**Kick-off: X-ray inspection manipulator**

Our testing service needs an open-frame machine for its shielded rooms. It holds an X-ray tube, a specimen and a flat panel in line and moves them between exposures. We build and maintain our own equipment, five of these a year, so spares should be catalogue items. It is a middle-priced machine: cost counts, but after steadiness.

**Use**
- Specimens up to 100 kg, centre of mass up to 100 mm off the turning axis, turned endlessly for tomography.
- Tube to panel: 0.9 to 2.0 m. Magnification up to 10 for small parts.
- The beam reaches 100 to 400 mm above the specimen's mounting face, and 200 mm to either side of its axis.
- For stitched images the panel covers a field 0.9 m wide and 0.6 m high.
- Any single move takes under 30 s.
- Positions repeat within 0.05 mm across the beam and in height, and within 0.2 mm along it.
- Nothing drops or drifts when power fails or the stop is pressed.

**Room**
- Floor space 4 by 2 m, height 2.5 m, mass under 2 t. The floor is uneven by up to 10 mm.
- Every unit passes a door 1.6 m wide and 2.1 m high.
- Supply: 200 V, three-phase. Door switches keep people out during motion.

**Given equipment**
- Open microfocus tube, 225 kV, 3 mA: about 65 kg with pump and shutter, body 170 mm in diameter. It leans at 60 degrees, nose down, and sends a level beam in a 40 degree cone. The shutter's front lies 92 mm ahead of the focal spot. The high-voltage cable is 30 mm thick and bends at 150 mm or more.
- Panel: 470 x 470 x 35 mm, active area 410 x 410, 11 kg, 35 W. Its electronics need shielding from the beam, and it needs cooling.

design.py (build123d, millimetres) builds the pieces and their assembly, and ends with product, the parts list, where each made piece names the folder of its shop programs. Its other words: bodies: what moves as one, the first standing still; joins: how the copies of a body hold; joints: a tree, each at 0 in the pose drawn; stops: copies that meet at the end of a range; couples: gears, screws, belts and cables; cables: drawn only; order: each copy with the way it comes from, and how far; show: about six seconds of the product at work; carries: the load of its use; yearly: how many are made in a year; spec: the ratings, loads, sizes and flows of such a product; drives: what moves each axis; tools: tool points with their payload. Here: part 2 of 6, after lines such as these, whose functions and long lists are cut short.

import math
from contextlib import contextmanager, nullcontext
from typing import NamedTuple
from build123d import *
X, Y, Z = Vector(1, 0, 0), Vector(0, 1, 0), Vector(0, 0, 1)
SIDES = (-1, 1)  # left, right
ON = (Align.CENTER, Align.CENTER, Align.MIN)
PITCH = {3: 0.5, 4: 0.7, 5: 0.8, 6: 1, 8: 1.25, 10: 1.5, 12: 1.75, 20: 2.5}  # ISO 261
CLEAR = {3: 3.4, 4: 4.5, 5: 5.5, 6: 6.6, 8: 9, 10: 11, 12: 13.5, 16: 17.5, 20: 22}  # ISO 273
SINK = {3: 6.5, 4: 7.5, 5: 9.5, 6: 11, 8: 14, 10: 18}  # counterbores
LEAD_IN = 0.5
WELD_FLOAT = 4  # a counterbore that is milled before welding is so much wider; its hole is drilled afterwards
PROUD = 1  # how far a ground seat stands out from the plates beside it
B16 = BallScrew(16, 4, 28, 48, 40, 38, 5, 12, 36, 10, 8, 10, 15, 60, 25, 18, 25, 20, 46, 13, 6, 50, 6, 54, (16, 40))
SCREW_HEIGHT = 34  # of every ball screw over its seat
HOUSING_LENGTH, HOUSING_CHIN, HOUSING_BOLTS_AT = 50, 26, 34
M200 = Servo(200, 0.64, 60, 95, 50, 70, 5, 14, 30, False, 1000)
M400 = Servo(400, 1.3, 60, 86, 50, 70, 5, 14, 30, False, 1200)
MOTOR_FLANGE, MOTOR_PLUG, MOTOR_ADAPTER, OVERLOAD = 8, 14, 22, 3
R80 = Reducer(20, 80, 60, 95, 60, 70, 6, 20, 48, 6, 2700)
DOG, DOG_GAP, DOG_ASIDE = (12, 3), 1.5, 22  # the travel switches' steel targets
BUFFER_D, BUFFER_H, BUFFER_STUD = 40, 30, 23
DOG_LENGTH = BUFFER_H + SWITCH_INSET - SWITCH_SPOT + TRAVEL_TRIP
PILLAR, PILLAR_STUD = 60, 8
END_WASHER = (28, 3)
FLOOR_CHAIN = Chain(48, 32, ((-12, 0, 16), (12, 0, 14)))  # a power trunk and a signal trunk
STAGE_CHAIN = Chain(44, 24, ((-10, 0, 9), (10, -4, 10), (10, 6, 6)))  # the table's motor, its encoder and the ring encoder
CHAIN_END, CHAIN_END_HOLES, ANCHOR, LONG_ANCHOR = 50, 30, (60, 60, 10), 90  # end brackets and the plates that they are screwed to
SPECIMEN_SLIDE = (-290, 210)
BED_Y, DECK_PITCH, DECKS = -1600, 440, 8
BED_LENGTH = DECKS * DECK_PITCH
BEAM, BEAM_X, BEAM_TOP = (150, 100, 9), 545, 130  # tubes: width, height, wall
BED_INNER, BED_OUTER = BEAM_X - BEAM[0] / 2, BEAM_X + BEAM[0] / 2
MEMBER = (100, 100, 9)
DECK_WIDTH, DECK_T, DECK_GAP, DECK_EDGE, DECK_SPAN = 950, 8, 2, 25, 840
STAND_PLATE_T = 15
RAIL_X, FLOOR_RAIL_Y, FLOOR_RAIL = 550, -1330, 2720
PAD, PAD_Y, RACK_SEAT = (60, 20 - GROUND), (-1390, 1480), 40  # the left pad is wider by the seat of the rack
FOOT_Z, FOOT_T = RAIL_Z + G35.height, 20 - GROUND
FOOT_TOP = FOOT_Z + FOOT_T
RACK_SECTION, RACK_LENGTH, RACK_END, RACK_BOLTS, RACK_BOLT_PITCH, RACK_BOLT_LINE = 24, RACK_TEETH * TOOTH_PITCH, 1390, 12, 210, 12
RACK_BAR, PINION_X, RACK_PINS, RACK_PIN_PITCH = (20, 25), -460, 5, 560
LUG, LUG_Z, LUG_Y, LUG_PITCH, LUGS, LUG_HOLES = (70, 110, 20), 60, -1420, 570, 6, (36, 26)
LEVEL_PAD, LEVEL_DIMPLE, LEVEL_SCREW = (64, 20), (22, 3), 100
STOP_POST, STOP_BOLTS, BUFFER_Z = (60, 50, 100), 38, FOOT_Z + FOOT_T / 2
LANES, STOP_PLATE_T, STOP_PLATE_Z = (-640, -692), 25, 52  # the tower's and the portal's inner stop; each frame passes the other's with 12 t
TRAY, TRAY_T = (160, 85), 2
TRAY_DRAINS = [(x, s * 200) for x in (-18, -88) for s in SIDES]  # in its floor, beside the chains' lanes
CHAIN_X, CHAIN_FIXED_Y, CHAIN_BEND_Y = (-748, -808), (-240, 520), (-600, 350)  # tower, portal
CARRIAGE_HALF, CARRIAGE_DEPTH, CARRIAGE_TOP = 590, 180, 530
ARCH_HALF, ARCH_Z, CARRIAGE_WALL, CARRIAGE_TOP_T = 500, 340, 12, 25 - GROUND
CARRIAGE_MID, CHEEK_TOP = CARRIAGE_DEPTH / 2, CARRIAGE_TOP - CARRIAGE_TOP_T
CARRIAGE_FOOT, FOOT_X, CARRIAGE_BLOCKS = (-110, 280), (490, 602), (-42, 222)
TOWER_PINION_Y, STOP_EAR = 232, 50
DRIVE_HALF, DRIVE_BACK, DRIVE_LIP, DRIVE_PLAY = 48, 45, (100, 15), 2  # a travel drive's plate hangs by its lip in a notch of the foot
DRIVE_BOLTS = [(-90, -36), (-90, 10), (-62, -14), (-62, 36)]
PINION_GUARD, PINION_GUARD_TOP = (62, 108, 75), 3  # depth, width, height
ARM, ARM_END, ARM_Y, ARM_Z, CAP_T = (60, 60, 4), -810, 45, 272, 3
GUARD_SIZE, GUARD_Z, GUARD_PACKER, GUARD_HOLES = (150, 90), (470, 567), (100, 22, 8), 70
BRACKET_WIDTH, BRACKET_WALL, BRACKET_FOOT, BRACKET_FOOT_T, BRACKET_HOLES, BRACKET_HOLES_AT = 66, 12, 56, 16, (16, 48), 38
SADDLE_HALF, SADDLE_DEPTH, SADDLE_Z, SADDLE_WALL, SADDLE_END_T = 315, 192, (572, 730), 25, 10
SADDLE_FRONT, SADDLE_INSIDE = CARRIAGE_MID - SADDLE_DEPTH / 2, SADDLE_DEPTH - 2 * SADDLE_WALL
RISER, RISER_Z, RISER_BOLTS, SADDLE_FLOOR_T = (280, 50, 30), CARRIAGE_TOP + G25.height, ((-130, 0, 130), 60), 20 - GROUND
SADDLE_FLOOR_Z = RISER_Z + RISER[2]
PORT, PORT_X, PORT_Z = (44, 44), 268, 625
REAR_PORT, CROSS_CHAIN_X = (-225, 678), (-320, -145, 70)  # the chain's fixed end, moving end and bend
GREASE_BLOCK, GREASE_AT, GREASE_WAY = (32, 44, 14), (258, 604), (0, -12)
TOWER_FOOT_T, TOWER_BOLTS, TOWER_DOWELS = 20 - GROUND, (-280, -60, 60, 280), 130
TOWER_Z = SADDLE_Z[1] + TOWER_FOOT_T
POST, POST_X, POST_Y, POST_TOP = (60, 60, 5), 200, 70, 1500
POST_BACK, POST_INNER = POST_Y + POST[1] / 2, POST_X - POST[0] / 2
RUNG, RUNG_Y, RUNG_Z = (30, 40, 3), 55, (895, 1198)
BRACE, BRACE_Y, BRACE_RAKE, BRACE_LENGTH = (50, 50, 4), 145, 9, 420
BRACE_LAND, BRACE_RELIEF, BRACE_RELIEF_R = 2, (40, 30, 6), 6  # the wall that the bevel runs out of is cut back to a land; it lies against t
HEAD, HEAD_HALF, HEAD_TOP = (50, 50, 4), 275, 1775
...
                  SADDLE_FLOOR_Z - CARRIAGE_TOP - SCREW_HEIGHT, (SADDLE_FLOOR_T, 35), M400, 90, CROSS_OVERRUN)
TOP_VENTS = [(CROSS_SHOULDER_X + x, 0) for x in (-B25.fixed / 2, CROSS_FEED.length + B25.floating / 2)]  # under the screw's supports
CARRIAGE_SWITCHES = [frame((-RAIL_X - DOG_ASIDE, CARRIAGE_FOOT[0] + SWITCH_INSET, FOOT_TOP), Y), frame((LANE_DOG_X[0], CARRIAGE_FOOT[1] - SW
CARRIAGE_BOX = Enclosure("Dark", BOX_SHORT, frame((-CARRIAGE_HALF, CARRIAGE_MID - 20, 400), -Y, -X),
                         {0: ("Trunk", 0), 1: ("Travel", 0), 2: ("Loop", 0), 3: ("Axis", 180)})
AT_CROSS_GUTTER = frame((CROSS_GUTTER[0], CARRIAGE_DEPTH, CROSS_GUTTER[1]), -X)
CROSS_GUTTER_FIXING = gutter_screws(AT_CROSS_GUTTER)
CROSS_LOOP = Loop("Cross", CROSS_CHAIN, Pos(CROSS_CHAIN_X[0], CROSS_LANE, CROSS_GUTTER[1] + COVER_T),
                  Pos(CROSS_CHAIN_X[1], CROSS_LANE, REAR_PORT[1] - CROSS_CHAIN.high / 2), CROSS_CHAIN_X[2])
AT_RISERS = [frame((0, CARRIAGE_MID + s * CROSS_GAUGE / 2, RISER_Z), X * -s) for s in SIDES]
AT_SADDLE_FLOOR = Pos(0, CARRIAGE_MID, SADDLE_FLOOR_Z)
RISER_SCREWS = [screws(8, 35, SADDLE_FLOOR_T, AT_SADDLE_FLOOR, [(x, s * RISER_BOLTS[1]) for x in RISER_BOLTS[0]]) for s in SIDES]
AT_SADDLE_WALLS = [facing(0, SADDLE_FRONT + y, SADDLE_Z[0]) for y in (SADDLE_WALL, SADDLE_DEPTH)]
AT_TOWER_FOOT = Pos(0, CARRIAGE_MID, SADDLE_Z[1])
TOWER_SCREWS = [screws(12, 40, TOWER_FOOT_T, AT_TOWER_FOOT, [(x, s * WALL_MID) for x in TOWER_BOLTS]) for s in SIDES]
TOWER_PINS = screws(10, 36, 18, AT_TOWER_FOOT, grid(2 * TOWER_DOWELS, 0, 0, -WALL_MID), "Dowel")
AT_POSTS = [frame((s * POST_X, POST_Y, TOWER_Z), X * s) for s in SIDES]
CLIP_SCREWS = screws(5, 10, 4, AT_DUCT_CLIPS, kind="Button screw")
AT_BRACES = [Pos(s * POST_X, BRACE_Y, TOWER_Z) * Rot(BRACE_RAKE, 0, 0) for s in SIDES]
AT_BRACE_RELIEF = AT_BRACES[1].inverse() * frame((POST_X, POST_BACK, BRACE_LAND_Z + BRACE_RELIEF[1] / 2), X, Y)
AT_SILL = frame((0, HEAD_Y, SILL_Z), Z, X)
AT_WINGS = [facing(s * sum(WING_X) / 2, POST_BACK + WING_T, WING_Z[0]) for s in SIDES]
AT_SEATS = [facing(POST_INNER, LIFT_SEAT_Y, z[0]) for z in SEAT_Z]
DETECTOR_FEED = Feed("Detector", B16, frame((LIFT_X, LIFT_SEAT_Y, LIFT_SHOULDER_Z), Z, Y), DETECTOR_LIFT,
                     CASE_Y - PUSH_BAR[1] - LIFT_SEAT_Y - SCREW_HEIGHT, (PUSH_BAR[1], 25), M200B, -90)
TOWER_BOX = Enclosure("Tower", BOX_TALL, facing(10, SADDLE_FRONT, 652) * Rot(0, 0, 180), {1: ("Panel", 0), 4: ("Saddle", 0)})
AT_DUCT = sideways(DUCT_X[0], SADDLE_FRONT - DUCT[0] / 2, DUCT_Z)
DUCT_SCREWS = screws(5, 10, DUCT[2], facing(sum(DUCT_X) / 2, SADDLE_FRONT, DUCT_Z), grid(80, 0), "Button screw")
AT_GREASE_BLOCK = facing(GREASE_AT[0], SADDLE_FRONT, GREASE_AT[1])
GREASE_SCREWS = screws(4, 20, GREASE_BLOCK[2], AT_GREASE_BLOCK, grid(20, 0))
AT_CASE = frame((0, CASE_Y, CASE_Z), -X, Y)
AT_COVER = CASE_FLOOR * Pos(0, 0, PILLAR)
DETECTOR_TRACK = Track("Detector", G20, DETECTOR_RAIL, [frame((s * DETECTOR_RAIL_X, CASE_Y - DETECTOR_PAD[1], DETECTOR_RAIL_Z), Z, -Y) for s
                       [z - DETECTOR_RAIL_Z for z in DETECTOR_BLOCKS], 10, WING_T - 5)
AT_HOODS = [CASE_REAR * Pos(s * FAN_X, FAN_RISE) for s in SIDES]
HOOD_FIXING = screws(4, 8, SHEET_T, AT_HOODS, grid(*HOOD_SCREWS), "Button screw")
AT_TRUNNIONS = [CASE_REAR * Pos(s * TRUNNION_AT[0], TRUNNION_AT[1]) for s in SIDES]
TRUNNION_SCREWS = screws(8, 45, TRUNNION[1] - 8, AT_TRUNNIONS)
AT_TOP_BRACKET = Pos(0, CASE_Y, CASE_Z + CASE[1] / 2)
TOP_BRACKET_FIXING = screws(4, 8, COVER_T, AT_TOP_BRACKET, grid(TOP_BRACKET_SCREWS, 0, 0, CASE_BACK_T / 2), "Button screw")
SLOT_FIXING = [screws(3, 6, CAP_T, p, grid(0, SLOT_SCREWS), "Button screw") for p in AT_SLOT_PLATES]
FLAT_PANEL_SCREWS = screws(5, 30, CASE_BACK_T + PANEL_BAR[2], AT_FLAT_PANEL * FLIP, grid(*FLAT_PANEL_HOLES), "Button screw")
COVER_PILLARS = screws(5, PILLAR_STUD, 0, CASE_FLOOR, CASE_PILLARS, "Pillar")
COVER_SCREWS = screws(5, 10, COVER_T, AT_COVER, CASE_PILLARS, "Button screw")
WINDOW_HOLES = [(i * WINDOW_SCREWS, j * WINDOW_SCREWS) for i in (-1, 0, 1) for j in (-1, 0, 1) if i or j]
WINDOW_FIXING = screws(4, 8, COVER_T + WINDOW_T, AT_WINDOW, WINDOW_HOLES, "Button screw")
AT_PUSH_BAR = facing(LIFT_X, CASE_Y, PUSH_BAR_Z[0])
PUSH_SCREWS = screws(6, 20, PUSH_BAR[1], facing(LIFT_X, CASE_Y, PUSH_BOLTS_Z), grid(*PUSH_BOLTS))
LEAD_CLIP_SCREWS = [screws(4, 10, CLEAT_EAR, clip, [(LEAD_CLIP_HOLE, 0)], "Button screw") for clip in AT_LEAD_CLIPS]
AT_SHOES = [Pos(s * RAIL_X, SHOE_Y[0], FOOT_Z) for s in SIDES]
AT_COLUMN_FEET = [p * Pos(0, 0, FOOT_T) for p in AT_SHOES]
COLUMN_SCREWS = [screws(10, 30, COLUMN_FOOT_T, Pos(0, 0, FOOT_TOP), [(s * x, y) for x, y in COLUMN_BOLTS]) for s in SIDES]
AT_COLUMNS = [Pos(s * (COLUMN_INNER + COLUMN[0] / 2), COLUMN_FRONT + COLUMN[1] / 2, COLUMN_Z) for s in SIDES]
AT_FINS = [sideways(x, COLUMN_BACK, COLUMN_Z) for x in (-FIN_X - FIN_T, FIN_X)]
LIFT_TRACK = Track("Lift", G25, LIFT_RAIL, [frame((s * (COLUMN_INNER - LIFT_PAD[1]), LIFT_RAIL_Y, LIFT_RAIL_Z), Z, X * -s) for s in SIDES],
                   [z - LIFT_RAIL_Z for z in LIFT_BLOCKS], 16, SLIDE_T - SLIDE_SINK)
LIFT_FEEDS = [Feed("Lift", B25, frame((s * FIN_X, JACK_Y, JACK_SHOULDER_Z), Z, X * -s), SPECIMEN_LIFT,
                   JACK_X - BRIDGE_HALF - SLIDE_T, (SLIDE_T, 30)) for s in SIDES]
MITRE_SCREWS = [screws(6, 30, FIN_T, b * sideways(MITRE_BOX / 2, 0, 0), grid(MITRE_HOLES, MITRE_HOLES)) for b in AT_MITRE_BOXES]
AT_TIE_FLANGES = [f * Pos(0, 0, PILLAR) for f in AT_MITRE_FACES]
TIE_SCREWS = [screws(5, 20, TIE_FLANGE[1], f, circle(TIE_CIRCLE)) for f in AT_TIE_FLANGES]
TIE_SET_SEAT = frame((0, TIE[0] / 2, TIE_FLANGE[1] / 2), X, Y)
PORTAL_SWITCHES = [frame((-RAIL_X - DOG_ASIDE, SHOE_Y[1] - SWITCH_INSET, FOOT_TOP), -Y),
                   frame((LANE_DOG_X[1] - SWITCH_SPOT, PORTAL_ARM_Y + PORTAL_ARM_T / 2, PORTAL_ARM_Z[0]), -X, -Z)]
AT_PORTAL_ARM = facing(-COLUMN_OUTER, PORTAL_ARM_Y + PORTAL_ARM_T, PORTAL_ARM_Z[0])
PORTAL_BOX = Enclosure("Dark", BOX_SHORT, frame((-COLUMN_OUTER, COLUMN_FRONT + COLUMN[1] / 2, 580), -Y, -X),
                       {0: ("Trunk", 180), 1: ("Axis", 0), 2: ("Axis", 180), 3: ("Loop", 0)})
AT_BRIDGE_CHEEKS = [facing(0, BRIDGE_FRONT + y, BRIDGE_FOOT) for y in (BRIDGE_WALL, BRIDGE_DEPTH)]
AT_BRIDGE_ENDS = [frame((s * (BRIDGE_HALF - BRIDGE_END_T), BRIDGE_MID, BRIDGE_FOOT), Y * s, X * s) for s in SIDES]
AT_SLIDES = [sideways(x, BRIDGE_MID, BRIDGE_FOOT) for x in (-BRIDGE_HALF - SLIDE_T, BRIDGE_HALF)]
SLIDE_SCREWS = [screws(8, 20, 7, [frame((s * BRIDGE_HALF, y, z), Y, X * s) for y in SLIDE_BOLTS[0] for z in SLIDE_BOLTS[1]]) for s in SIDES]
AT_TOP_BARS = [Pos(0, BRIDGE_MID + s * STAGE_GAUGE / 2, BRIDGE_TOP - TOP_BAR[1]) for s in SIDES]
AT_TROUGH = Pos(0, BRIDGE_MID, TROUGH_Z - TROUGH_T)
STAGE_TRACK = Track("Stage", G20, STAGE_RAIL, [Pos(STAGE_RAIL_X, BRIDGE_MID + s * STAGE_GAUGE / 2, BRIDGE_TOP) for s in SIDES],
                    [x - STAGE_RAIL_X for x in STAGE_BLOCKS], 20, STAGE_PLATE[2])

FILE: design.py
STAGE_FEED = Feed("Stage", B16, frame((STAGE_SHOULDER_X, BRIDGE_MID, TROUGH_Z), -X), (-SPECIMEN_SLIDE[1], -SPECIMEN_SLIDE[0]),
                  STAGE_Z - TROUGH_Z - SCREW_HEIGHT, (STAGE_PLATE[2], 30), M200)  # driven from the right, so that the nut's screws lie outside the gear case
AT_GUTTER = Pos(GUTTER_X[0], BRIDGE_FRONT, GUTTER_Z)
GUTTER_FIXING = gutter_screws(AT_GUTTER)
BRIDGE_BOX = Enclosure("Bridge", BOX_SHORT, facing(-412, BRIDGE_FRONT, 805), {0: ("Axis", 0), 1: ("Blank", 0), 2: ("Loop", 90), 3: ("Stage", 0)})
STAGE_LANE = BRIDGE_MID - (STAGE_PLATE[1] + ANCHOR[1]) / 2
STAGE_LOOP = Loop("Stage", STAGE_CHAIN, Pos(STAGE_CHAIN_X[0], STAGE_LANE, GUTTER_Z + COVER_T), Pos(STAGE_CHAIN_X[1], STAGE_LANE, GEAR_CASE_Z - ANCHOR[2]) * Rot(0, 180, 0), STAGE_CHAIN_X[2])
AT_GUTTER_SLOT = Pos(GUTTER_SLOT_AT, STAGE_LANE + 5 - BRIDGE_FRONT)

# stage
AT_STAGE_PLATE, AT_GEAR_CASE, AT_LID = (Pos(STAGE_X, BRIDGE_MID, z) for z in (STAGE_Z, GEAR_CASE_Z, GEAR_CASE_TOP))
AT_CLEAT = facing(-200, BRIDGE_FRONT, RISER_TURN_Z - 1)
CLEAT_SCREWS = screws(4, 10, CLEAT_EAR, AT_CLEAT, grid(CLEAT_HOLES, 0, 0, 10), "Button screw")
CASE_WALL_MID = [size - GEAR_CASE[2] for size in GEAR_CASE[:2]]
LID_SCREWS = screws(4, 35, LID_T, AT_LID, grid(140, CASE_WALL_MID[1]) + grid(CASE_WALL_MID[0], 80))
LID_PINS = screws(5, 30, 22, AT_LID, grid(0, CASE_WALL_MID[1], 10), "Dowel")
AT_SLEW, AT_SPINDLE = Pos(TABLE_X, BRIDGE_MID, SLEW_Z), Pos(TABLE_X, BRIDGE_MID, SPINDLE_Z)
AT_PLATTER = AT_SPINDLE * Pos(0, 0, SPINDLE_FLANGE[1])
SLEW_SCREWS = screws(4, 20, SLEW[2] - 4.4, AT_SLEW, circle(SLEW_CIRCLES[2], EIGHT))
PLATTER_SCREWS = screws(4, 25, SPINDLE_FLANGE[1] + PLATTER[1] - 5, AT_SPINDLE, circle(SLEW_CIRCLES[0], EIGHT))
AT_CHUCK = Pos(TABLE_X, BRIDGE_MID, PLATTER_TOP)
CHUCK_SCREWS = screws(6, 16, 6, AT_CHUCK, grid(2 * PLATTER_GRID, 2 * PLATTER_GRID))
AT_CUP = Pos(TABLE_X, BRIDGE_MID, GEAR_CASE_TOP) * FLIP
CUP_SCREWS = screws(3, 25, CUP[1], AT_CUP, circle(CUP_CIRCLE))
AT_ENCODER = AT_CUP * Pos(0, 0, -ENCODER_POCKET[1])
AT_ENCODER_PORT = facing(TABLE_X, BRIDGE_MID, GEAR_CASE_TOP + ENCODER_PORT[1])
ENCODER_SCREWS = screws(3, 20, ENCODER[1] - 2, AT_ENCODER, circle(ENCODER_CIRCLE))
AT_WHEEL = Pos(TABLE_X, BRIDGE_MID, WORM_Z)
AT_WHEEL_KEY = AT_WHEEL * frame((0, WHEEL_BORE / 2 - 3.5, sum(WHEEL_HUB) / 2), Z, Y)
WHEEL_SCREW = screws(6, 16, 1 + END_WASHER[1], AT_WHEEL * Pos(0, 0, WHEEL_HUB[0] + 1) * FLIP)
AT_WORM = frame((WORM_X, BRIDGE_MID, WORM_Z), -X, Y)
AT_ANGLE_BOX = facing(WORM_X, BRIDGE_MID - WORM_HALF, WORM_Z)
ANGLE_BOX_SCREWS = screws(6, 80, ANGLE_BOX[2] - 8, AT_ANGLE_BOX, grid(*ANGLE_BOX_HOLES))
AT_TABLE_MOTOR = AT_ANGLE_BOX * frame((-ANGLE_BOX[0] / 2 - ANGLE_BOX_NECK, 0, ANGLE_BOX[2] / 2), Z, -X)
AT_CARTRIDGE = AT_WORM * Pos(0, 0, WORM_HALF + WORM_SHIM)
AT_BEARING_CAP = AT_CARTRIDGE * Pos(0, 0, CARTRIDGE_FLANGE[1] + CAP_GAP)
CAP_SCREWS = screws(6, 30, WORM_SHIM + CARTRIDGE_FLANGE[1] + CAP_GAP + BEARING_CAP, AT_WORM * Pos(0, 0, WORM_HALF), circle(CAP_CIRCLE))
AT_OIL_PLUGS = [frame((OIL_PLUG_X, BRIDGE_MID + WORM_HALF, z), X, Y) for z in OIL_PLUG_Z]

# source stand
LEG_SPOTS = grid(LEG_PITCH, LEG_PITCH, 0, STAND_Y)
AT_TABS = [frame((x, y, STAND_Z), X * math.copysign(1, x)) for x, y in LEG_SPOTS]
AT_LEGS = [Pos(x, y, STAND_Z + TAB[2]) * Rot(0, 0, turn) for (x, y), turn in zip(LEG_SPOTS, (180, 90, 270, 0))]  # x and y point outward
STUB_PLAY = (LEG[0] - 2 * LEG[2] - STUB[0]) / 2
STUB_SPOTS = grid(LEG_PITCH + 2 * STUB_PLAY, LEG_PITCH + 2 * STUB_PLAY, 0, STAND_Y)  # the clamp screws press each stub into the outer corner of its leg
TAB_SCREWS = screws(12, 25, TAB[2], AT_TABS, [(TAB_BOLT, 0)])
AT_CLAMP_STRIPS = [[leg * Rot(0, 0, turn) * sideways(LEG[0] / 2, 0, CLAMP_Z - STAND_Z - TAB[2]) for turn in (180, 270)] for leg in AT_LEGS]
LEG_CLAMPS = [screws(8, 16, 16 - LEG[2] - 2 * STUB_PLAY, strips, grid(0, CLAMP_PITCH)) for strips in AT_CLAMP_STRIPS]  # their tips bear on the stubs
AT_STAND_EARTHS = [frame((LEG_PITCH / 2, STAND_Y + STAND / 2, z), Z * -s, Y) for s, z in zip(SIDES, STAND_EARTH_Z)]
AT_TOP = Pos(0, STAND_Y, TOP_Z)
AT_SPOT = Pos(SPOT)
LEAN = Rot(TUBE_LEAN - 90, 0, 0)
AT_TUBE = AT_SPOT * LEAN
AT_SLOPE = AT_TUBE * frame((0, SLOPE_OFF, sum(SLOPE_SPAN) / 2), -X, Y)
AT_CLAMPS = [[AT_TUBE * Pos(0, 0, s + CLAMP_T / 2) * Rot(0, turn, 0) for turn in (180, 0)] for s in CLAMP_AT]
CLAMP_FEET = [[screws(8, 25, MOUNT_T, half * frame((0, SLOPE_OFF, 0), X, Y), [(x, 0) for x in CLAMP_BOLTS]) for half in pair] for pair in AT_CLAMPS]
CLAMP_SCREWS = [screws(8, length, grip, [pair[1] * sideways(-CLAMP_SLIT / 2, y, 0) for pair in AT_CLAMPS])
                for length, grip, y in ((45, 24, -CLAMP_EAR), (90, CLAMP_FOOT + CLAMP_SLIT / 2, CLAMP_FOOT_SCREW))]  # across the slit, at the ear and at the foot
AT_CHAMBER = AT_SPOT * facing(0, 0, CHAMBER_Z)
AT_GAUGES = [AT_CHAMBER * Rot(0, 0, a) * sideways(70, 0, 5) for a in (90, 160)] + [AT_CHAMBER * Pos(0, 0, 70)]
AT_SOURCE_PLUG = AT_TUBE * Pos(0, 0, TUBE_LENGTH + 20)
AT_TUBE_EARTHS = [AT_TUBE * Pos(s * 60, 0, TUBE_LENGTH) * Rot(0, 0, -90) for s in SIDES]
AT_TUBE_SOCKETS = AT_TUBE * sideways(TUBE_D / 2, 0, 440)  # lens, shutter and gauges are wired here
AT_COOLANT_PORTS = [AT_TUBE * sideways(65, 0, s) for s in (168, 194)]
AT_FORE_PORT = AT_SPOT * sideways(PUMP_AT[0], PUMP_AT[1], PUMP_Z[0] + 100)  # KF16
AT_SERVICE_PLUGS = [frame((900, 2400 - 40 * k, 15), Z, X) for k in range(len(SERVICES))]  # on the floor, toward cabinet, cooler and backing pump
AT_GENERATOR_PLUG = Pos(-1270, 2200, 0) * Rot(0, 0, 24)
PLUG_SCREWS = screws(6, 20, 10, AT_SOURCE_PLUG, circle(72))
AT_PUMP_RING = AT_SPOT * Pos(*PUMP_AT, PUMP_Z[1])
PUMP_SCREWS = screws(8, 25, PUMP_RING[2] + PUMP_FLANGE[1], AT_PUMP_RING * Pos(0, 0, PUMP_RING[2]) * FLIP, circle(PUMP_CIRCLE))
AT_STOP_BUTTON = sideways(STAND / 2, STAND_Y + LEG_PITCH / 2, STOP_BUTTON_Z)
STOP_BUTTON_SCREWS = screws(4, 8, 3, AT_STOP_BUTTON, grid(0, STOP_BUTTON_HOLES))


# ------------------------------------------------------------------ shared features

def block(x, y, z, mode=Mode.ADD):
    """A box between three pairs of limits."""
    with Locations((sum(x) / 2, sum(y) / 2, sum(z) / 2)):
        Box(abs(x[1] - x[0]), abs(y[1] - y[0]), abs(z[1] - z[0]), mode=mode)


def rounds(d, z0, z1, places=((0, 0),), mode=Mode.ADD):
    """A cylinder from z0 to z1 at each place."""
    with Locations(*[(p if isinstance(p, Location) else Pos(*p)) * Pos(0, 0, (z0 + z1) / 2) for p in places]):
        Cylinder(d / 2, abs(z1 - z0), mode=mode)


def bores(d, z0, z1, places=((0, 0),)):
    rounds(d, z0, z1, places, Mode.SUBTRACT)


def prism(points, thickness, plane=Plane.XY, radius=0, corners=None, mode=Mode.ADD):
    """A polygon, extruded, with a radius on the corners named or on all."""
    with BuildSketch(plane) as outline:
        with BuildLine():
            Polyline(*points, close=True)
        make_face()
        if radius:
            fillet([v for v in outline.vertices() if any(math.dist((v.X, v.Y), c) < 0.01 for c in corners or points)], radius)
    extrude(outline.sketch, thickness, plane.z_dir, mode=mode)


def plate(width, height, thickness, radius, at=(0, 0, 0), mode=Mode.ADD):
    with BuildSketch(Plane(at if isinstance(at, Location) else Pos(at))) as outline:
        RectangleRounded(width, height, radius)
    extrude(outline.sketch, thickness, mode=mode)


def obround(length, width, depth, place, mode=Mode.SUBTRACT):
    with BuildSketch(Plane(place)) as outline:
        SlotOverall(length, width)
    extrude(outline.sketch, depth, mode=mode)


def hexagon(flats, z0, z1, mode=Mode.ADD):
    with BuildSketch(Plane.XY.offset(z0)) as outline:
        RegularPolygon(flats / 2, 6, major_radius=False)
    extrude(outline.sketch, z1 - z0, mode=mode)


def turned(profile, place=Location(), mode=Mode.ADD):
    """A profile of (diameter, z), revolved."""
    with BuildSketch(Plane.XZ) as half:
        with BuildLine():
            Polyline(*[(d / 2, z) for d, z in profile], close=True)
        make_face()
    add(place * revolve(half.sketch, Axis.Z, mode=Mode.PRIVATE), mode=mode)


def seat_bore(d, z0, z1, place=Location()):
    """A fitting bore with a lead-in at z0."""
    step = math.copysign(LEAD_IN, z1 - z0)
    turned([(0, z0), (d + 2 * LEAD_IN, z0), (d, z0 + step), (d, z1), (0, z1)], place, Mode.SUBTRACT)


def tube(section, length, start=0):
    """Cold-formed hollow section, EN 10219."""
    width, height, wall = section
    with BuildSketch(Plane.XY.offset(start)) as ring:
        RectangleRounded(width, height, 2 * wall)
        RectangleRounded(width - 2 * wall, height - 2 * wall, wall, mode=Mode.SUBTRACT)
    extrude(ring.sketch, length)


def folded(middle, thickness, width, plane=Plane.XY, radius=None):
    """A strip along its middle line, bent to an inner radius of one thickness unless given."""
    with BuildSketch(plane) as section:
        with BuildLine():
            FilletPolyline(*middle, radius=(radius or thickness) + thickness / 2)
        trace(line_width=thickness)
    extrude(section.sketch, width, plane.z_dir)


def own(place, pattern):
    return [place.inverse() * spot for spot in pattern.spots]


def tap_through(place, wall, *patterns):
    """Tapped or reamed holes of the patterns, through a wall of the piece that stands at place."""
    for p in patterns:
        bores(p.d, -wall, 0, own(place, p))


def tap_blind(place, *patterns):
    for p in patterns:
        thread = math.ceil(p.length - p.grip + 2 * PITCH[p.d])
        bores(p.d, -thread, 0, own(place, p))
        bores(round(p.d - PITCH[p.d], 1), -thread - math.ceil(2 * PITCH[p.d]), 0, own(place, p))


def pin_holes(place, *patterns):
    for p in patterns:
        bores(p.d, p.grip - p.length - 2.5, 0, own(place, p))


def clear(place, *patterns, sink=0, wider=0):
    """Clearance holes of the patterns, counterbored by sink."""
    for p in patterns:
        bores(CLEAR[p.d], 0, p.grip, own(place, p))
        if sink:
            bores(SINK[p.d] + wider, p.grip, p.grip + sink, own(place, p))


# ------------------------------------------------------------------ bed

def make_bed_beam():
    with BuildPart() as beam:
        tube(BEAM, BED_LENGTH)
        tap_through(AT_BEAMS[0], BEAM[2], INLET_BOX.pillars, INLET_BOX.earth_screw)  # in the right beam they face inward and vent it
    return beam.part


def make_beam_cap():
    with BuildPart() as cap:
        plate(BEAM[0] - BEAM[2], BEAM[1] - BEAM[2], 5, 1.5 * BEAM[2])
        bores(9, 0, 5)  # vent
    return cap.part


def make_cross_member():
    with BuildPart() as member:
        tube(MEMBER, 2 * BED_INNER)
        tap_through(AT_MEMBERS[1], MEMBER[2], DECK_SCREWS)
    return member.part


def rail_pad(k):
    with BuildPart() as pad:
        block((-PAD[0] / 2, PAD[0] / 2 + RACK_SEAT * (k == 0)), (0, PAD_Y[1] - PAD_Y[0]), (0, PAD[1]))
        tap_through(AT_PADS[k], PAD[1], TOWER_TRACK.rail_screws[k], STOP_SCREWS[k])
        if k == 0:
            tap_through(AT_PADS[0], PAD[1], RACK_SCREWS)
            pin_holes(AT_PADS[0], TOWER_TRACK.pins[0], RACK_DOWELS)
        else:
            tap_blind(AT_PADS[1], earth_screws(AT_BED_EARTH))
    return pad.part


def make_rack_pad():
    return rail_pad(0)


def make_rail_pad():
    return rail_pad(1)


def make_rack_bar():
    with BuildPart() as bar:
        Box(RACK_LENGTH, *RACK_BAR, align=(Align.MIN, Align.CENTER, Align.MIN))
        clear(AT_RACK_BAR, RACK_SCREWS)
    return bar.part


def make_foot_lug():
    with BuildPart() as lug:
        Box(*LUG, align=(Align.MIN, Align.CENTER, Align.MIN))
        fillet(lug.edges().filter_by(Axis.Z).group_by(Axis.X)[-1], 15)
        bores(20, 0, LUG[2], [(LUG_HOLES[0], -LUG_HOLES[1])])
        bores(CLEAR[16], 0, LUG[2], [LUG_HOLES])  # for an M16 floor anchor
        tap_blind(AT_LUGS[0][1], TRAY_SCREWS)
    return lug.part


def make_levelling_pad():
    d, h = LEVEL_PAD
    with BuildPart() as pad:
        turned([(0, 0), (d, 0), (d, h / 2), (d - h, h), (0, h)])
        bores(LEVEL_DIMPLE[0], h - LEVEL_DIMPLE[1], h)
    return pad.part


def make_deck_plate():
    with BuildPart() as deck:
        plate(DECK_WIDTH, DECK_PITCH - DECK_GAP, DECK_T, 3)
        bores(CLEAR[8], 0, DECK_T, DECK_HOLES)
    return deck.part


def make_stand_plate():
    with BuildPart() as deck:
        plate(DECK_WIDTH, DECK_PITCH - DECK_GAP, STAND_PLATE_T, 3)
        clear(AT_DECKS[-1], STAND_PLATE_SCREWS)
        tap_through(AT_DECKS[-1], STAND_PLATE_T, TAB_SCREWS)
    return deck.part


def make_stop_post():
    with BuildPart() as post:
        Box(*STOP_POST, align=ON)
        clear(AT_STOP_POSTS[0][1], STOP_SCREWS[0], sink=STOP_POST[2] - STOP_SCREWS[0].grip)
        tap_blind(Location(), buffer_studs(POST_BUFFER), dog_screws(POST_DOGS))
    return post.part


def make_trip_dog():
    with BuildPart() as dog:
        rounds(DOG[0], 0, DOG_LENGTH)
        bores(DOG[0] - 2 * DOG[1], 0, DOG_LENGTH)
    return dog.part


def stop_plate(k):
    x, z = LANES[k] + BED_OUTER, BUFFER_Z - STOP_PLATE_Z
    with BuildPart() as stop:
        prism([(0, 0), (0, 2 * z / 3), (x + 18, z - 20), (x + 18, z + 20), (x - 20, z + 20), (x - 20, z / 2), (-44, 0)], STOP_PLATE_T)
        bores(8, 0, STOP_PLATE_T, [(x, z)])
        tap_blind(AT_STOP_PLATES[k], dog_screws(AT_LANE_DOGS[k]))
    return stop.part


def make_tower_stop_plate():
    return stop_plate(0)


def make_portal_stop_plate():
    return stop_plate(1)


def make_chain_tray():
    (width, high), m, length = TRAY, TRAY_T / 2, LUG_PITCH - DECK_GAP
    with BuildPart() as tray:
        folded([(-m, high), (-m, m), (m - width, m), (m - width, high)], TRAY_T, length, Plane.XZ.offset(-length / 2))
        clear(AT_TRAYS[0], TRAY_SCREWS)
        bores(CLEAR[6], 0, TRAY_T, TRAY_DRAINS)
    return tray.part

def chain_anchor(reach):
    """It is welded on by its face or by its edge on +y."""
    with BuildPart() as anchor:
        block((-ANCHOR[0] / 2, ANCHOR[0] / 2), (-ANCHOR[1] / 2, reach - ANCHOR[1] / 2), (-ANCHOR[2], 0))
        bores(5, -ANCHOR[2], 0, grid(CHAIN_END_HOLES, 0))
    return anchor.part


def make_chain_anchor():
    return chain_anchor(ANCHOR[1])


def make_long_chain_anchor():
    return chain_anchor(LONG_ANCHOR)


# ------------------------------------------------------------------ cross carriage

def drive_seat(place, k):
    """The notch and the tapped holes for a drive plate."""
    centre, half = (place.inverse() * AT_REDUCERS[k]).position, DRIVE_HALF + DRIVE_PLAY
    block((centre.X - DRIVE_BACK - DRIVE_PLAY, centre.X), (centre.Y - half, centre.Y + 2 * half), (0, FOOT_T), Mode.SUBTRACT)
    tap_through(place, FOOT_T, DRIVE_SCREWS[k])


def make_drive_plate():
    with BuildPart() as seat:
        prism([(DRIVE_HALF, -FOOT_T), (DRIVE_HALF, DRIVE_LIP[1]), (-DRIVE_LIP[0], DRIVE_LIP[1]), (-DRIVE_LIP[0], 0), (-DRIVE_BACK, 0), (-DRIVE_BACK, -FOOT_T)],
              2 * DRIVE_HALF, Plane.XZ.offset(-DRIVE_HALF))
        bores(R80.d + 2, 0, DRIVE_LIP[1])
        seat_bore(R80.pilot, 0, -4)
        bores(40, -FOOT_T, 0)
        clear(AT_REDUCERS[0], REDUCER_SCREWS[0], sink=7)
        bores(CLEAR[10], 0, DRIVE_LIP[1], DRIVE_BOLTS)  # oversize: each drive is slid into mesh and then clamped
        tap_blind(AT_REDUCERS[0], PINION_GUARD_SCREWS[0], switch_screws(FRAME_SWITCH))
    return seat.part


def make_pinion_guard():
    (depth, width, height), x = PINION_GUARD, DRIVE_HALF + COVER_T / 2
    with BuildPart() as guard:
        folded([(x - depth, -width / 2), (x, -width / 2), (x, width / 2), (x - depth, width / 2)], COVER_T, height, Plane.XY.offset(-PINION_GUARD_TOP - height))
        clear(AT_REDUCERS[0], PINION_GUARD_SCREWS[0])
    return guard.part


def carriage_foot(k):
    ends = [y - CARRIAGE_MID for y in CARRIAGE_FOOT]
    with BuildPart() as foot:
        block([SIDES[k] * (x - RAIL_X) for x in FOOT_X], ends, (0, FOOT_T))
        if k == 0:
            block((LANES[0] + RAIL_X - BUFFER_D / 2, 0), (ends[1] - STOP_EAR, ends[1]), (0, FOOT_T))
            drive_seat(AT_CARRIAGE_FEET[0], 0)
            tap_blind(AT_CARRIAGE_FEET[0], switch_screws(CARRIAGE_SWITCHES))
        clear(AT_CARRIAGE_FEET[k], TOWER_TRACK.block_screws[k], sink=10, wider=WELD_FLOAT)
        bores(VENT_D, 0, FOOT_T, FOOT_VENTS)
        tap_blind(AT_CARRIAGE_FEET[k], buffer_studs(AT_FOOT_BUFFERS[k]))
    return foot.part


def make_left_carriage_foot():
    return carriage_foot(0)


def make_right_carriage_foot():
    return carriage_foot(1)


def make_carriage_cheek():
    with BuildPart() as cheek:
        block((-CARRIAGE_HALF, CARRIAGE_HALF), (0, CHEEK_TOP - FOOT_TOP), (0, CARRIAGE_WALL))
        plate(2 * ARCH_HALF, 2 * (ARCH_Z - FOOT_TOP), CARRIAGE_WALL, 6, mode=Mode.SUBTRACT)
    return cheek.part


def carriage_web(length):
    Box(CARRIAGE_DEPTH - 2 * CARRIAGE_WALL, length, CARRIAGE_WALL, align=(Align.CENTER, Align.MIN, Align.MIN))


def make_left_carriage_end():
    with BuildPart() as end:
        carriage_web(CHEEK_TOP - FOOT_TOP)
        tap_through(AT_CARRIAGE_ENDS[0], CARRIAGE_WALL, CARRIAGE_BOX.pillars, CARRIAGE_BOX.earth_screw)
        bores(9, 0, CARRIAGE_WALL, [(ARM_Y - CARRIAGE_MID, ARM_Z - FOOT_TOP)])  # vent
    return end.part


def make_right_carriage_end():
    with BuildPart() as end:
        carriage_web(CHEEK_TOP - FOOT_TOP)
    return end.part


def make_carriage_leg_plate():
    with BuildPart() as web:
        carriage_web(ARCH_Z - FOOT_TOP)
    return web.part


def make_carriage_belly():
    with BuildPart() as belly:
        carriage_web(2 * (ARCH_HALF + CARRIAGE_WALL))
    return belly.part


def make_carriage_top():
    with BuildPart() as top:
        Box(2 * CARRIAGE_HALF, CARRIAGE_DEPTH, CARRIAGE_TOP_T, align=ON)
        tap_through(AT_CARRIAGE_TOP, CARRIAGE_TOP_T, CROSS_FEED.fixed_screws, CROSS_FEED.floating_screws)
        tap_blind(AT_CARRIAGE_TOP, *CROSS_TRACK.rail_screws, CROSS_FEED.bracket_screws, *CROSS_FEED.switch_screws, GUARD_SCREWS, CROSS_GUTTER_FIXING)
        pin_holes(AT_CARRIAGE_TOP, CROSS_TRACK.pins[0])
        bores(VENT_D, 0, CARRIAGE_TOP_T, TOP_VENTS)
    return top.part


def make_chain_arm():
    with BuildPart() as arm:
        tube(ARM, -CARRIAGE_HALF - ARM_END)
    return arm.part


def tube_cap(section):
    with BuildPart() as cap:
        plate(section[0], section[1], CAP_T, 2 * section[2])
        bores(4.5, 0, CAP_T)  # vent
    return cap.part


def make_arm_cap():
    return tube_cap(ARM)


def make_end_guard():
    m = CAP_T / 2
    with BuildPart() as guard:
        folded([(-GUARD_SIZE[0], m), (m + CAP_T, m), (m + CAP_T, -GUARD_SIZE[1])], CAP_T, GUARD_Z[1] - GUARD_Z[0])
        clear(AT_GUARD, GUARD_SCREWS)
    return guard.part


def make_guard_packer():
    with BuildPart() as packer:
        plate(*GUARD_PACKER, 3)
        bores(CLEAR[6], 0, GUARD_PACKER[2], grid(GUARD_HOLES, 0))
    return packer.part


def make_motor_bracket():
    top = SCREW_HEIGHT + M400.size / 2 + 1
    with BuildPart() as bracket:
        prism([(0, 0), (BRACKET_FOOT, 0), (BRACKET_FOOT, BRACKET_FOOT_T), (BRACKET_WALL, BRACKET_FOOT_T), (BRACKET_WALL, top), (0, top)],
              BRACKET_WIDTH, Plane.XZ.offset(-BRACKET_WIDTH / 2))
        seat_bore(M400.pilot, 0, 4, sideways(0, 0, SCREW_HEIGHT))
        bores(36, 0, BRACKET_WALL, [sideways(0, 0, SCREW_HEIGHT)])
        tap_blind(CROSS_FEED.bracket, CROSS_FEED.motor_screws._replace(length=MOTOR_FLANGE + BRACKET_WALL))
        clear(CROSS_FEED.bracket, CROSS_FEED.bracket_screws)
    return bracket.part


def nut_housing(feed):
    half = feed.screw.housing_width / 2
    with BuildPart() as housing:
        block((-half, half), (-HOUSING_CHIN, feed.reach), (0, HOUSING_LENGTH))
        seat_bore(feed.screw.nut, 0, HOUSING_LENGTH)
        tap_blind(feed.nut, feed.nut_screws, feed.housing_screws)
    return housing.part


def make_large_nut_housing():
    return nut_housing(CROSS_FEED)


def make_detector_nut_housing():
    return nut_housing(DETECTOR_FEED)


def make_stage_nut_housing():
    return nut_housing(STAGE_FEED)


def support_spacer(length, rows):
    with BuildPart() as spacer:
        plate(length, B16.support_width, SCREW_HEIGHT - B16.centre, 2)
        bores(CLEAR[B16.bolt], 0, SCREW_HEIGHT, grid(rows, B16.span))
    return spacer.part


def make_fixed_spacer():
    return support_spacer(B16.fixed, B16.rows)


def make_floating_spacer():
    return support_spacer(B16.floating, 0)


# ------------------------------------------------------------------ tower

def make_riser():
    with BuildPart() as riser:
        Box(*RISER, align=ON)
        clear(AT_RISERS[0], CROSS_TRACK.block_screws[0], sink=7)
        tap_blind(AT_RISERS[0], RISER_SCREWS[0])
    return riser.part


def make_saddle_floor():
    with BuildPart() as floor:
        Box(2 * (SADDLE_HALF - SADDLE_END_T), SADDLE_INSIDE, SADDLE_FLOOR_T, align=ON)
        clear(AT_SADDLE_FLOOR, *RISER_SCREWS, CROSS_FEED.housing_screws)
    return floor.part


def saddle_wall(k, stock=0):
    place = AT_SADDLE_WALLS[k]
    with BuildPart() as wall:
        block((-SADDLE_HALF, SADDLE_HALF), (0, SADDLE_Z[1] + stock - SADDLE_Z[0]), (0, SADDLE_WALL))
        Box(RISER[0] + 2, 2 * (SADDLE_FLOOR_Z + 1 - SADDLE_Z[0]), SADDLE_WALL, align=ON, mode=Mode.SUBTRACT)
        if k == 0:
            plate(*PORT, SADDLE_WALL, 14, (-PORT_X, PORT_Z - SADDLE_Z[0], 0), Mode.SUBTRACT)
            bores(ENTRY_RIM[0] + 2, -SADDLE_WALL, 0, [place.inverse() * TOWER_BOX.place * Pos(*BACK_ENTRY)])
            bores(CLEAR[4], -SADDLE_WALL, 0, [place.inverse() * AT_GREASE_BLOCK * Pos(*GREASE_WAY)])  # for the grease line
            tap_blind(place, TOWER_BOX.pillars, TOWER_BOX.earth_screw, DUCT_SCREWS, GREASE_SCREWS)
            pin_holes(place, TOWER_PINS)
        else:
            plate(*PORT, SADDLE_WALL, 14, (REAR_PORT[0], REAR_PORT[1] - SADDLE_Z[0], 0), Mode.SUBTRACT)
        tap_blind(place, TOWER_SCREWS[k])
    return wall.part


def make_saddle_front():
    return saddle_wall(0)


def make_saddle_back():
    return saddle_wall(1)


def make_saddle_end():
    with BuildPart() as end:
        Box(SADDLE_INSIDE, SADDLE_Z[1] - PROUD - SADDLE_FLOOR_Z, SADDLE_END_T, align=(Align.CENTER, Align.MIN, Align.MIN))
    return end.part


def make_saddle_duct():
    with BuildPart() as duct:
        tube(DUCT, DUCT_X[1] - DUCT_X[0])
        clear(AT_DUCT, DUCT_SCREWS)
        bores(11, DUCT[2] + 1, DUCT[0], own(AT_DUCT, DUCT_SCREWS))
    return duct.part


def make_tower_foot():
    with BuildPart() as foot:
        plate(2 * SADDLE_HALF, SADDLE_DEPTH, TOWER_FOOT_T, 3)
        bores(TOWER_PORT_D, 0, TOWER_FOOT_T, [(TOWER_PORT[0], TOWER_PORT[1] - CARRIAGE_MID)])
        clear(AT_TOWER_FOOT, *TOWER_SCREWS)
        bores(TOWER_PINS.d, 0, TOWER_FOOT_T, own(AT_TOWER_FOOT, TOWER_PINS))
        bores(VENT_D, 0, TOWER_FOOT_T, [(s * POST_X, y - CARRIAGE_MID) for s in SIDES for y in (POST_Y, BRACE_Y)])  # vents
    return foot.part


def tower_post(*clips):
    with BuildPart() as post:
        tube(POST, POST_TOP - TOWER_Z)
        bores(CLEAR[12], 0, POST[0], [sideways(0, 0, EYE_Z - TOWER_Z)])
        tap_through(AT_POSTS[1], POST[2], *clips)
    return post.part


def make_left_post():
    return tower_post()


def make_right_post():
    return tower_post(CLIP_SCREWS)


def make_eye_boss():
    with BuildPart() as boss:
        rounds(EYE_BOSS[0], 0, EYE_BOSS[1])
        chamfer(boss.edges().sort_by(Axis.Z)[-1], 1)
        bores(12, 0, EYE_BOSS[1])
    return boss.part


def make_tower_rung():
    with BuildPart() as rung:
        tube(RUNG, 2 * POST_INNER)
        bores(4.5, 0, RUNG[1], [facing(0, 0, POST_INNER)])  # vent
    return rung.part


def make_tower_brace():
    with BuildPart() as brace:
        tube(BRACE, BRACE_LENGTH + 10, -10)
        split(bisect_by=Plane(AT_BRACES[0].inverse() * Pos(0, 0, TOWER_Z)))
        split(bisect_by=Plane(AT_BRACES[0].inverse() * frame((0, POST_BACK, 0), X, Y)))
        plate(*BRACE_RELIEF, BRACE_RELIEF_R, AT_BRACE_RELIEF, Mode.SUBTRACT)
    return brace.part


def make_head_sill():
    half = HEAD_HALF - HEAD[0] / 2
    with BuildPart() as sill:
        tube(HEAD, 2 * HEAD_HALF + 2, -HEAD_HALF - 1)
        for s in SIDES:
            split(bisect_by=Plane((0, 0, s * half), z_dir=(-1, 0, -s)))
        tap_through(AT_SILL, HEAD[2], LEAD_CLIP_SCREWS[0])
    return sill.part


def make_head_jamb():
    with BuildPart() as jamb:
        tube(HEAD, HEAD_TOP - CAP_T - POST_TOP + 1, -HEAD[0] / 2 - 1)
        split(bisect_by=Plane((0, 0, 0), z_dir=(-1, 0, 1)))
    return jamb.part


def make_jamb_cap():
    return tube_cap(HEAD)


def wing(k):
    with BuildPart() as blade:
        plate(WING_X[1] - WING_X[0], WING_Z[1] - WING_Z[0], WING_T, 5, (0, (WING_Z[1] - WING_Z[0]) / 2, 0))
        clear(AT_WINGS[k], DETECTOR_TRACK.block_screws[k], sink=5, wider=WELD_FLOAT)
    return blade.part


def make_left_wing():
    return wing(0)


def make_right_wing():
    return wing(1)


def make_buffer_shelf():
    with BuildPart() as shelf:
        Box(*SHELF, align=(Align.CENTER, Align.MIN, Align.MIN))
        fillet(shelf.edges().filter_by(Axis.Z).group_by(Axis.Y)[-1], 15)
        bores(CLEAR[8], 0, SHELF[2], [(0, SHELF_BUFFER_Y - POST_BACK)])
    return shelf.part


def make_buffer_nut():
    with BuildPart() as nut:
        rounds(BUFFER_NUT[0], 0, BUFFER_NUT[1])
        chamfer(nut.edges().sort_by(Axis.Z)[-1], 2)
        bores(8, 0, BUFFER_NUT[1])
        bores(4.5, BUFFER_NUT[1] - 6, BUFFER_NUT[1], grid(22, 0))  # for a pin spanner
    return nut.part


def screw_seat(k, *supports):
    with BuildPart() as seat:
        block((-SEAT_WIDTH, 0), (0, SEAT_Z[k][1] - SEAT_Z[k][0]), (0, SEAT_T))
        tap_through(AT_SEATS[k], SEAT_T, *supports)
        tap_blind(AT_SEATS[k], DETECTOR_FEED.switch_screws[k])
    return seat.part


def make_lower_screw_seat():
    return screw_seat(0, DETECTOR_FEED.fixed_screws, DETECTOR_FEED.bracket_screws)


def make_upper_screw_seat():
    return screw_seat(1, DETECTOR_FEED.floating_screws)


# ------------------------------------------------------------------ detector

def make_case_back():
    with BuildPart() as back:
        plate(*CASE, CASE_BACK_T, CASE_R)
        bores(FAN_BORE, 0, CASE_BACK_T, grid(2 * FAN_X, 0, 0, FAN_RISE))
        bores(16, 0, CASE_BACK_T)  # M16 x 1.5 for the gland
        tap_through(AT_CASE, DETECTOR_PAD[1] + CASE_BACK_T, *DETECTOR_TRACK.rail_screws)
        tap_through(AT_CASE, CASE_BACK_T, HOOD_FIXING, TRUNNION_SCREWS, COVER_PILLARS, PUSH_SCREWS, LEAD_CLIP_SCREWS[1])
        tap_blind(AT_CASE, TOP_BRACKET_FIXING)
        clear(AT_CASE, FLAT_PANEL_SCREWS)
    return back.part


def welded_pad(track, section):
    with BuildPart() as pad:
        Box(track.length, *section, align=(Align.MIN, Align.CENTER, Align.MAX))
        tap_through(track.seats[0], section[1], track.rail_screws[0])
        pin_holes(track.seats[0], track.pins[0])
    return pad.part


def make_detector_pad():
    return welded_pad(DETECTOR_TRACK, DETECTOR_PAD)


def make_case_rim():
    x, y = (size / 2 - RIM_T / 2 for size in CASE)
    slot = frame((CASE[0] / 2, 0, PILLAR / 2), Z, X)
    with BuildPart() as rim:
        folded([(0.5, -y), (x, -y), (x, y), (0.5, y)], RIM_T, PILLAR, radius=CASE_R - RIM_T)
        plate(*SLOT, -RIM_T, 4, slot, Mode.SUBTRACT)
        bores(SLOT_FIXING[0].d, -RIM_T, 0, [slot * Pos(*p) for p in grid(0, SLOT_SCREWS)])
    return rim.part


def make_brow():
    with BuildPart() as brow:
        tube(BROW, 2 * BROW_HALF)
    return brow.part


def make_brow_cap():
    return tube_cap(BROW)


def make_case_cover():
    with BuildPart() as cover:
        plate(*CASE, COVER_T, CASE_R)
        plate(WINDOW, WINDOW, COVER_T, 6, (0, -PANEL_DROP, 0), Mode.SUBTRACT)
        clear(AT_COVER, COVER_SCREWS, WINDOW_FIXING)
    return cover.part


def make_window_frame():
    with BuildPart() as ring:
        plate(MASK, MASK, WINDOW_FRAME_T, 6)
        plate(WINDOW, WINDOW, WINDOW_FRAME_T, 6, mode=Mode.SUBTRACT)
        bores(4, 0, WINDOW_FRAME_T, WINDOW_HOLES)
    return ring.part


def make_panel_bar():
    with BuildPart() as bar:
        Box(*PANEL_BAR, align=ON)
        bores(CLEAR[5], 0, PANEL_BAR[2], grid(FLAT_PANEL_HOLES[0], 0))
    return bar.part


def make_fan_hood():
    m = SHEET_T / 2
    wall, top, tab, width = HOOD / 2 - m, HOOD_DEPTH - m, HOOD / 2 + HOOD_TAB, HOOD - 4 * SHEET_T - 4
    with BuildPart() as hood:
        folded([(-tab, m), (-wall, m), (-wall, top), (wall, top), (wall, m), (tab, m)], SHEET_T, width, Plane.XZ.offset(-width / 2))
        folded([(-wall, m), (-wall, top), (wall, top), (wall, m)], SHEET_T, width, Plane.YZ.offset(-width / 2))
        bores(FAN_BORE, top - m, top + m)
        bores(CLEAR[4], top - m, top + m, grid(FAN_HOLES, FAN_HOLES))
        clear(AT_HOODS[0], HOOD_FIXING)
    return hood.part


def make_trunnion():
    d, h = TRUNNION
    with BuildPart() as trunnion:
        turned([(0, 0), (d - 21, 0), (d - 21, 18), (d, 22), (d, h - 3), (d - 6, h), (0, h)])
        clear(AT_TRUNNIONS[0], TRUNNION_SCREWS, sink=10)
    return trunnion.part


def make_top_bracket():
    m = COVER_T / 2
    with BuildPart() as bracket:
        folded([(2 * CASE_BACK_T, m), (m - TOP_BRACKET_OUT, m), (m - TOP_BRACKET_OUT, COVER_T - TOP_BRACKET[1])], COVER_T, TOP_BRACKET[0], Plane.YZ.offset(-TOP_BRACKET[0] / 2))
        clear(AT_TOP_BRACKET, TOP_BRACKET_FIXING)
    return bracket.part


def make_gland_plate():
    with BuildPart() as panel:
        plate(*SLOT_PLATE, CAP_T, 4)
        bores(16, 0, CAP_T, [(0, y) for y in GLAND_RISE])  # M16 x 1.5
        bores(CLEAR[SLOT_FIXING[0].d], 0, CAP_T, grid(0, SLOT_SCREWS))
    return panel.part


def make_vent_plate():
    with BuildPart() as panel:
        plate(*SLOT_PLATE, CAP_T, 4)
        for k in range(-5, 6):
            obround(SLOT[0], 9, CAP_T, Pos(0, 13 * k))  # the fans' air leaves here
        bores(CLEAR[SLOT_FIXING[0].d], 0, CAP_T, grid(0, SLOT_SCREWS))
    return panel.part


def make_push_bar():
    with BuildPart() as bar:
        Box(PUSH_BAR[0], PUSH_BAR_Z[1] - PUSH_BAR_Z[0], PUSH_BAR[1], align=(Align.CENTER, Align.MIN, Align.MIN))
        fillet(bar.edges().filter_by(Axis.Z), 5)
        clear(AT_PUSH_BAR, PUSH_SCREWS, DETECTOR_FEED.housing_screws)
    return bar.part


# ------------------------------------------------------------------ portal

def portal_shoe(k):
    with BuildPart() as shoe:
        block([SIDES[k] * (x - RAIL_X) for x in FOOT_X], (0, SHOE_Y[1] - SHOE_Y[0]), (0, FOOT_T))
        if k == 0:
            drive_seat(AT_SHOES[0], 1)
            tap_blind(AT_SHOES[0], switch_screws(PORTAL_SWITCHES[0]))
        clear(AT_SHOES[k], PORTAL_TRACK.block_screws[k], sink=10)
        tap_through(AT_SHOES[k], FOOT_T, COLUMN_SCREWS[k])
    return shoe.part


def make_left_shoe():
    return portal_shoe(0)


def make_right_shoe():
    return portal_shoe(1)


def column_foot(k):
    with BuildPart() as foot:
        block([SIDES[k] * (x - RAIL_X) for x in FOOT_X], (0, COLUMN_FOOT_END - SHOE_Y[0]), (0, COLUMN_FOOT_T))
        fillet(foot.edges().filter_by(Axis.Z), 4)
        clear(AT_COLUMN_FEET[k], COLUMN_SCREWS[k])
        if k == 0:
            tap_blind(AT_COLUMN_FEET[0], dog_screws(AT_FRAME_DOG))
    return foot.part


def make_left_column_foot():
    return column_foot(0)


def make_right_column_foot():
    return column_foot(1)


def make_left_column():
    with BuildPart() as column:
        tube(COLUMN, COLUMN_TOP - CAP_T - COLUMN_Z)
        tap_through(AT_COLUMNS[0], COLUMN[2], PORTAL_BOX.pillars, PORTAL_BOX.earth_screw)
    return column.part


def make_right_column():
    with BuildPart() as column:
        tube(COLUMN, COLUMN_TOP - CAP_T - COLUMN_Z)
    return column.part


def make_column_cap():
    return tube_cap(COLUMN)


def make_lift_pad():
    return welded_pad(LIFT_TRACK, LIFT_PAD)


def column_fin(k):
    feed = LIFT_FEEDS[k]
    with BuildPart() as fin:
        block((0, FIN_END - COLUMN_BACK), (0, FIN_TOP - COLUMN_Z), (0, FIN_T))
        tap_through(AT_FINS[k], FIN_T, feed.fixed_screws)
        clear(AT_FINS[k], MITRE_SCREWS[k])
        if k == 0:
            tap_blind(AT_FINS[0], *feed.switch_screws)
    return fin.part


def make_left_fin():
    return column_fin(0)


def make_right_fin():
    return column_fin(1)


def make_portal_arm():
    _, mid, top = (z - PORTAL_ARM_Z[0] for z in PORTAL_ARM_Z)
    end, tongue = PORTAL_ARM_END + COLUMN_OUTER, LANES[1] + BUFFER_D / 2 + COLUMN_OUTER
    with BuildPart() as arm:
        prism([(0, mid), (0, top), (end, top), (end, 0), (tongue, 0), (tongue, mid)], PORTAL_ARM_T, radius=6, corners=[(end, top), (end, 0), (tongue, mid)])
        obround(FLOOR_CHAIN.width, 22, PORTAL_ARM_T, Pos(CHAIN_X[1] + COLUMN_OUTER, BUFFER_Z - PORTAL_ARM_Z[0]))
        tap_blind(AT_PORTAL_ARM, switch_screws(PORTAL_SWITCHES[1]))
    return arm.part


def make_tie_tube():
    with BuildPart() as tie:
        rounds(TIE[0], 2 - TIE_HALF, TIE_HALF - 2)
        bores(TIE[0] - 2 * TIE[1], -TIE_HALF, TIE_HALF)
    return tie.part


def make_tie_flange():
    with BuildPart() as flange:
        rounds(TIE_FLANGE[0], 0, TIE_FLANGE[1])
        chamfer(flange.edges().sort_by(Axis.Z)[-1], 1)
        seat_bore(TIE_SOCKET, TIE_FLANGE[1], 0)
        clear(AT_TIE_FLANGES[0], TIE_SCREWS[0])
        bores(5, -1, TIE_FLANGE[0], [TIE_SET_SEAT])
    return flange.part


def make_cross_shaft():
    with BuildPart() as line:
        rounds(SHAFT_D, -SHAFT_HALF, SHAFT_HALF)
    return line.part

# ------------------------------------------------------------------ bridge

def make_bridge_cheek():
    top, soffit = BRIDGE_TOP - TOP_BAR[1] - BRIDGE_FOOT, SOFFIT_Z - BRIDGE_FOOT
    right = [(SOFFIT_HALF, soffit), (TOE_X, 0), (BRIDGE_HALF - PROUD, 0), (BRIDGE_HALF - PROUD, top)]
    with BuildPart() as cheek:
        prism(right + [(-x, y) for x, y in reversed(right)], BRIDGE_WALL, radius=SOFFIT_R, corners=grid(2 * SOFFIT_HALF, 0, 0, soffit))
        tap_through(AT_BRIDGE_CHEEKS[0], BRIDGE_WALL, GUTTER_FIXING, BRIDGE_BOX.pillars, BRIDGE_BOX.earth_screw, CLEAT_SCREWS)
    return cheek.part


def make_bridge_liner():
    """Set back by half its thickness, for a fillet weld."""
    right = [(SOFFIT_HALF + LINER_T, SOFFIT_Z - BRIDGE_FOOT + LINER_T), (TOE_X + LINER_T, 1)]
    with BuildPart() as liner:
        folded([(-x, y) for x, y in reversed(right)] + right, LINER_T, BRIDGE_INSIDE, radius=SOFFIT_R)
    return liner.part


def make_bridge_end():
    with BuildPart() as end:
        Box(BRIDGE_INSIDE, BRIDGE_TOP - TOP_BAR[1] - BRIDGE_FOOT, BRIDGE_END_T, align=(Align.CENTER, Align.MIN, Align.MIN))
        tap_through(AT_BRIDGE_ENDS[0], BRIDGE_END_T, SLIDE_SCREWS[0])
    return end.part


def make_bridge_top_bar():
    with BuildPart() as bar:
        Box(2 * (BRIDGE_HALF - PROUD), *TOP_BAR, align=ON)
        tap_blind(AT_TOP_BARS[0], STAGE_TRACK.rail_screws[0])
        pin_holes(AT_TOP_BARS[0], STAGE_TRACK.pins[0])
    return bar.part


def make_trough_floor():
    with BuildPart() as floor:
        Box(2 * (BRIDGE_HALF - BRIDGE_END_T), BRIDGE_INSIDE, TROUGH_T, align=ON)
        tap_through(AT_TROUGH, TROUGH_T, STAGE_FEED.fixed_screws, STAGE_FEED.floating_screws, STAGE_FEED.bracket_screws)
        tap_blind(AT_TROUGH, *STAGE_FEED.switch_screws)
    return floor.part


def lift_slide(k):
    half, top = BRIDGE_DEPTH / 2, BRIDGE_TOP - BRIDGE_FOOT
    end, low, high = SLIDE_TAIL[0] - BRIDGE_MID, SLIDE_TAIL[1] - BRIDGE_FOOT, SLIDE_TAIL[2] - BRIDGE_FOOT
    with BuildPart() as slide:
        prism([(-half, 0), (half + low, 0), (half, low), (end, low), (end, high), (half, high), (half, top), (-half, top)], SLIDE_T, radius=20, corners=[(half, high)])
        clear(AT_SLIDES[k], LIFT_TRACK.block_screws[k], SLIDE_SCREWS[k], sink=8)
        clear(AT_SLIDES[k], LIFT_FEEDS[k].housing_screws)
    return slide.part


def make_left_lift_slide():
    return lift_slide(0)


def make_right_lift_slide():
    return lift_slide(1)


def make_chain_gutter():
    (width, lip, back), m = GUTTER, COVER_T / 2
    with BuildPart() as gutter:
        folded([(-m, back), (-m, m), (m - width, m), (m - width, lip)], COVER_T, GUTTER_X[1] - GUTTER_X[0], Plane.YZ)
        clear(AT_GUTTER, GUTTER_FIXING)
        obround(*GUTTER_SLOT, COVER_T, AT_GUTTER_SLOT)
        bores(CLEAR[5], -COVER_T, 0, own(AT_GUTTER, STAGE_LOOP.screws[0]) + own(AT_CROSS_GUTTER, CROSS_LOOP.screws[0]))
    return gutter.part


# ------------------------------------------------------------------ specimen stage

def make_stage_plate():
    with BuildPart() as stage:
        plate(*STAGE_PLATE, 8)
        clear(AT_STAGE_PLATE, *STAGE_TRACK.block_screws, STAGE_FEED.housing_screws)
    return stage.part
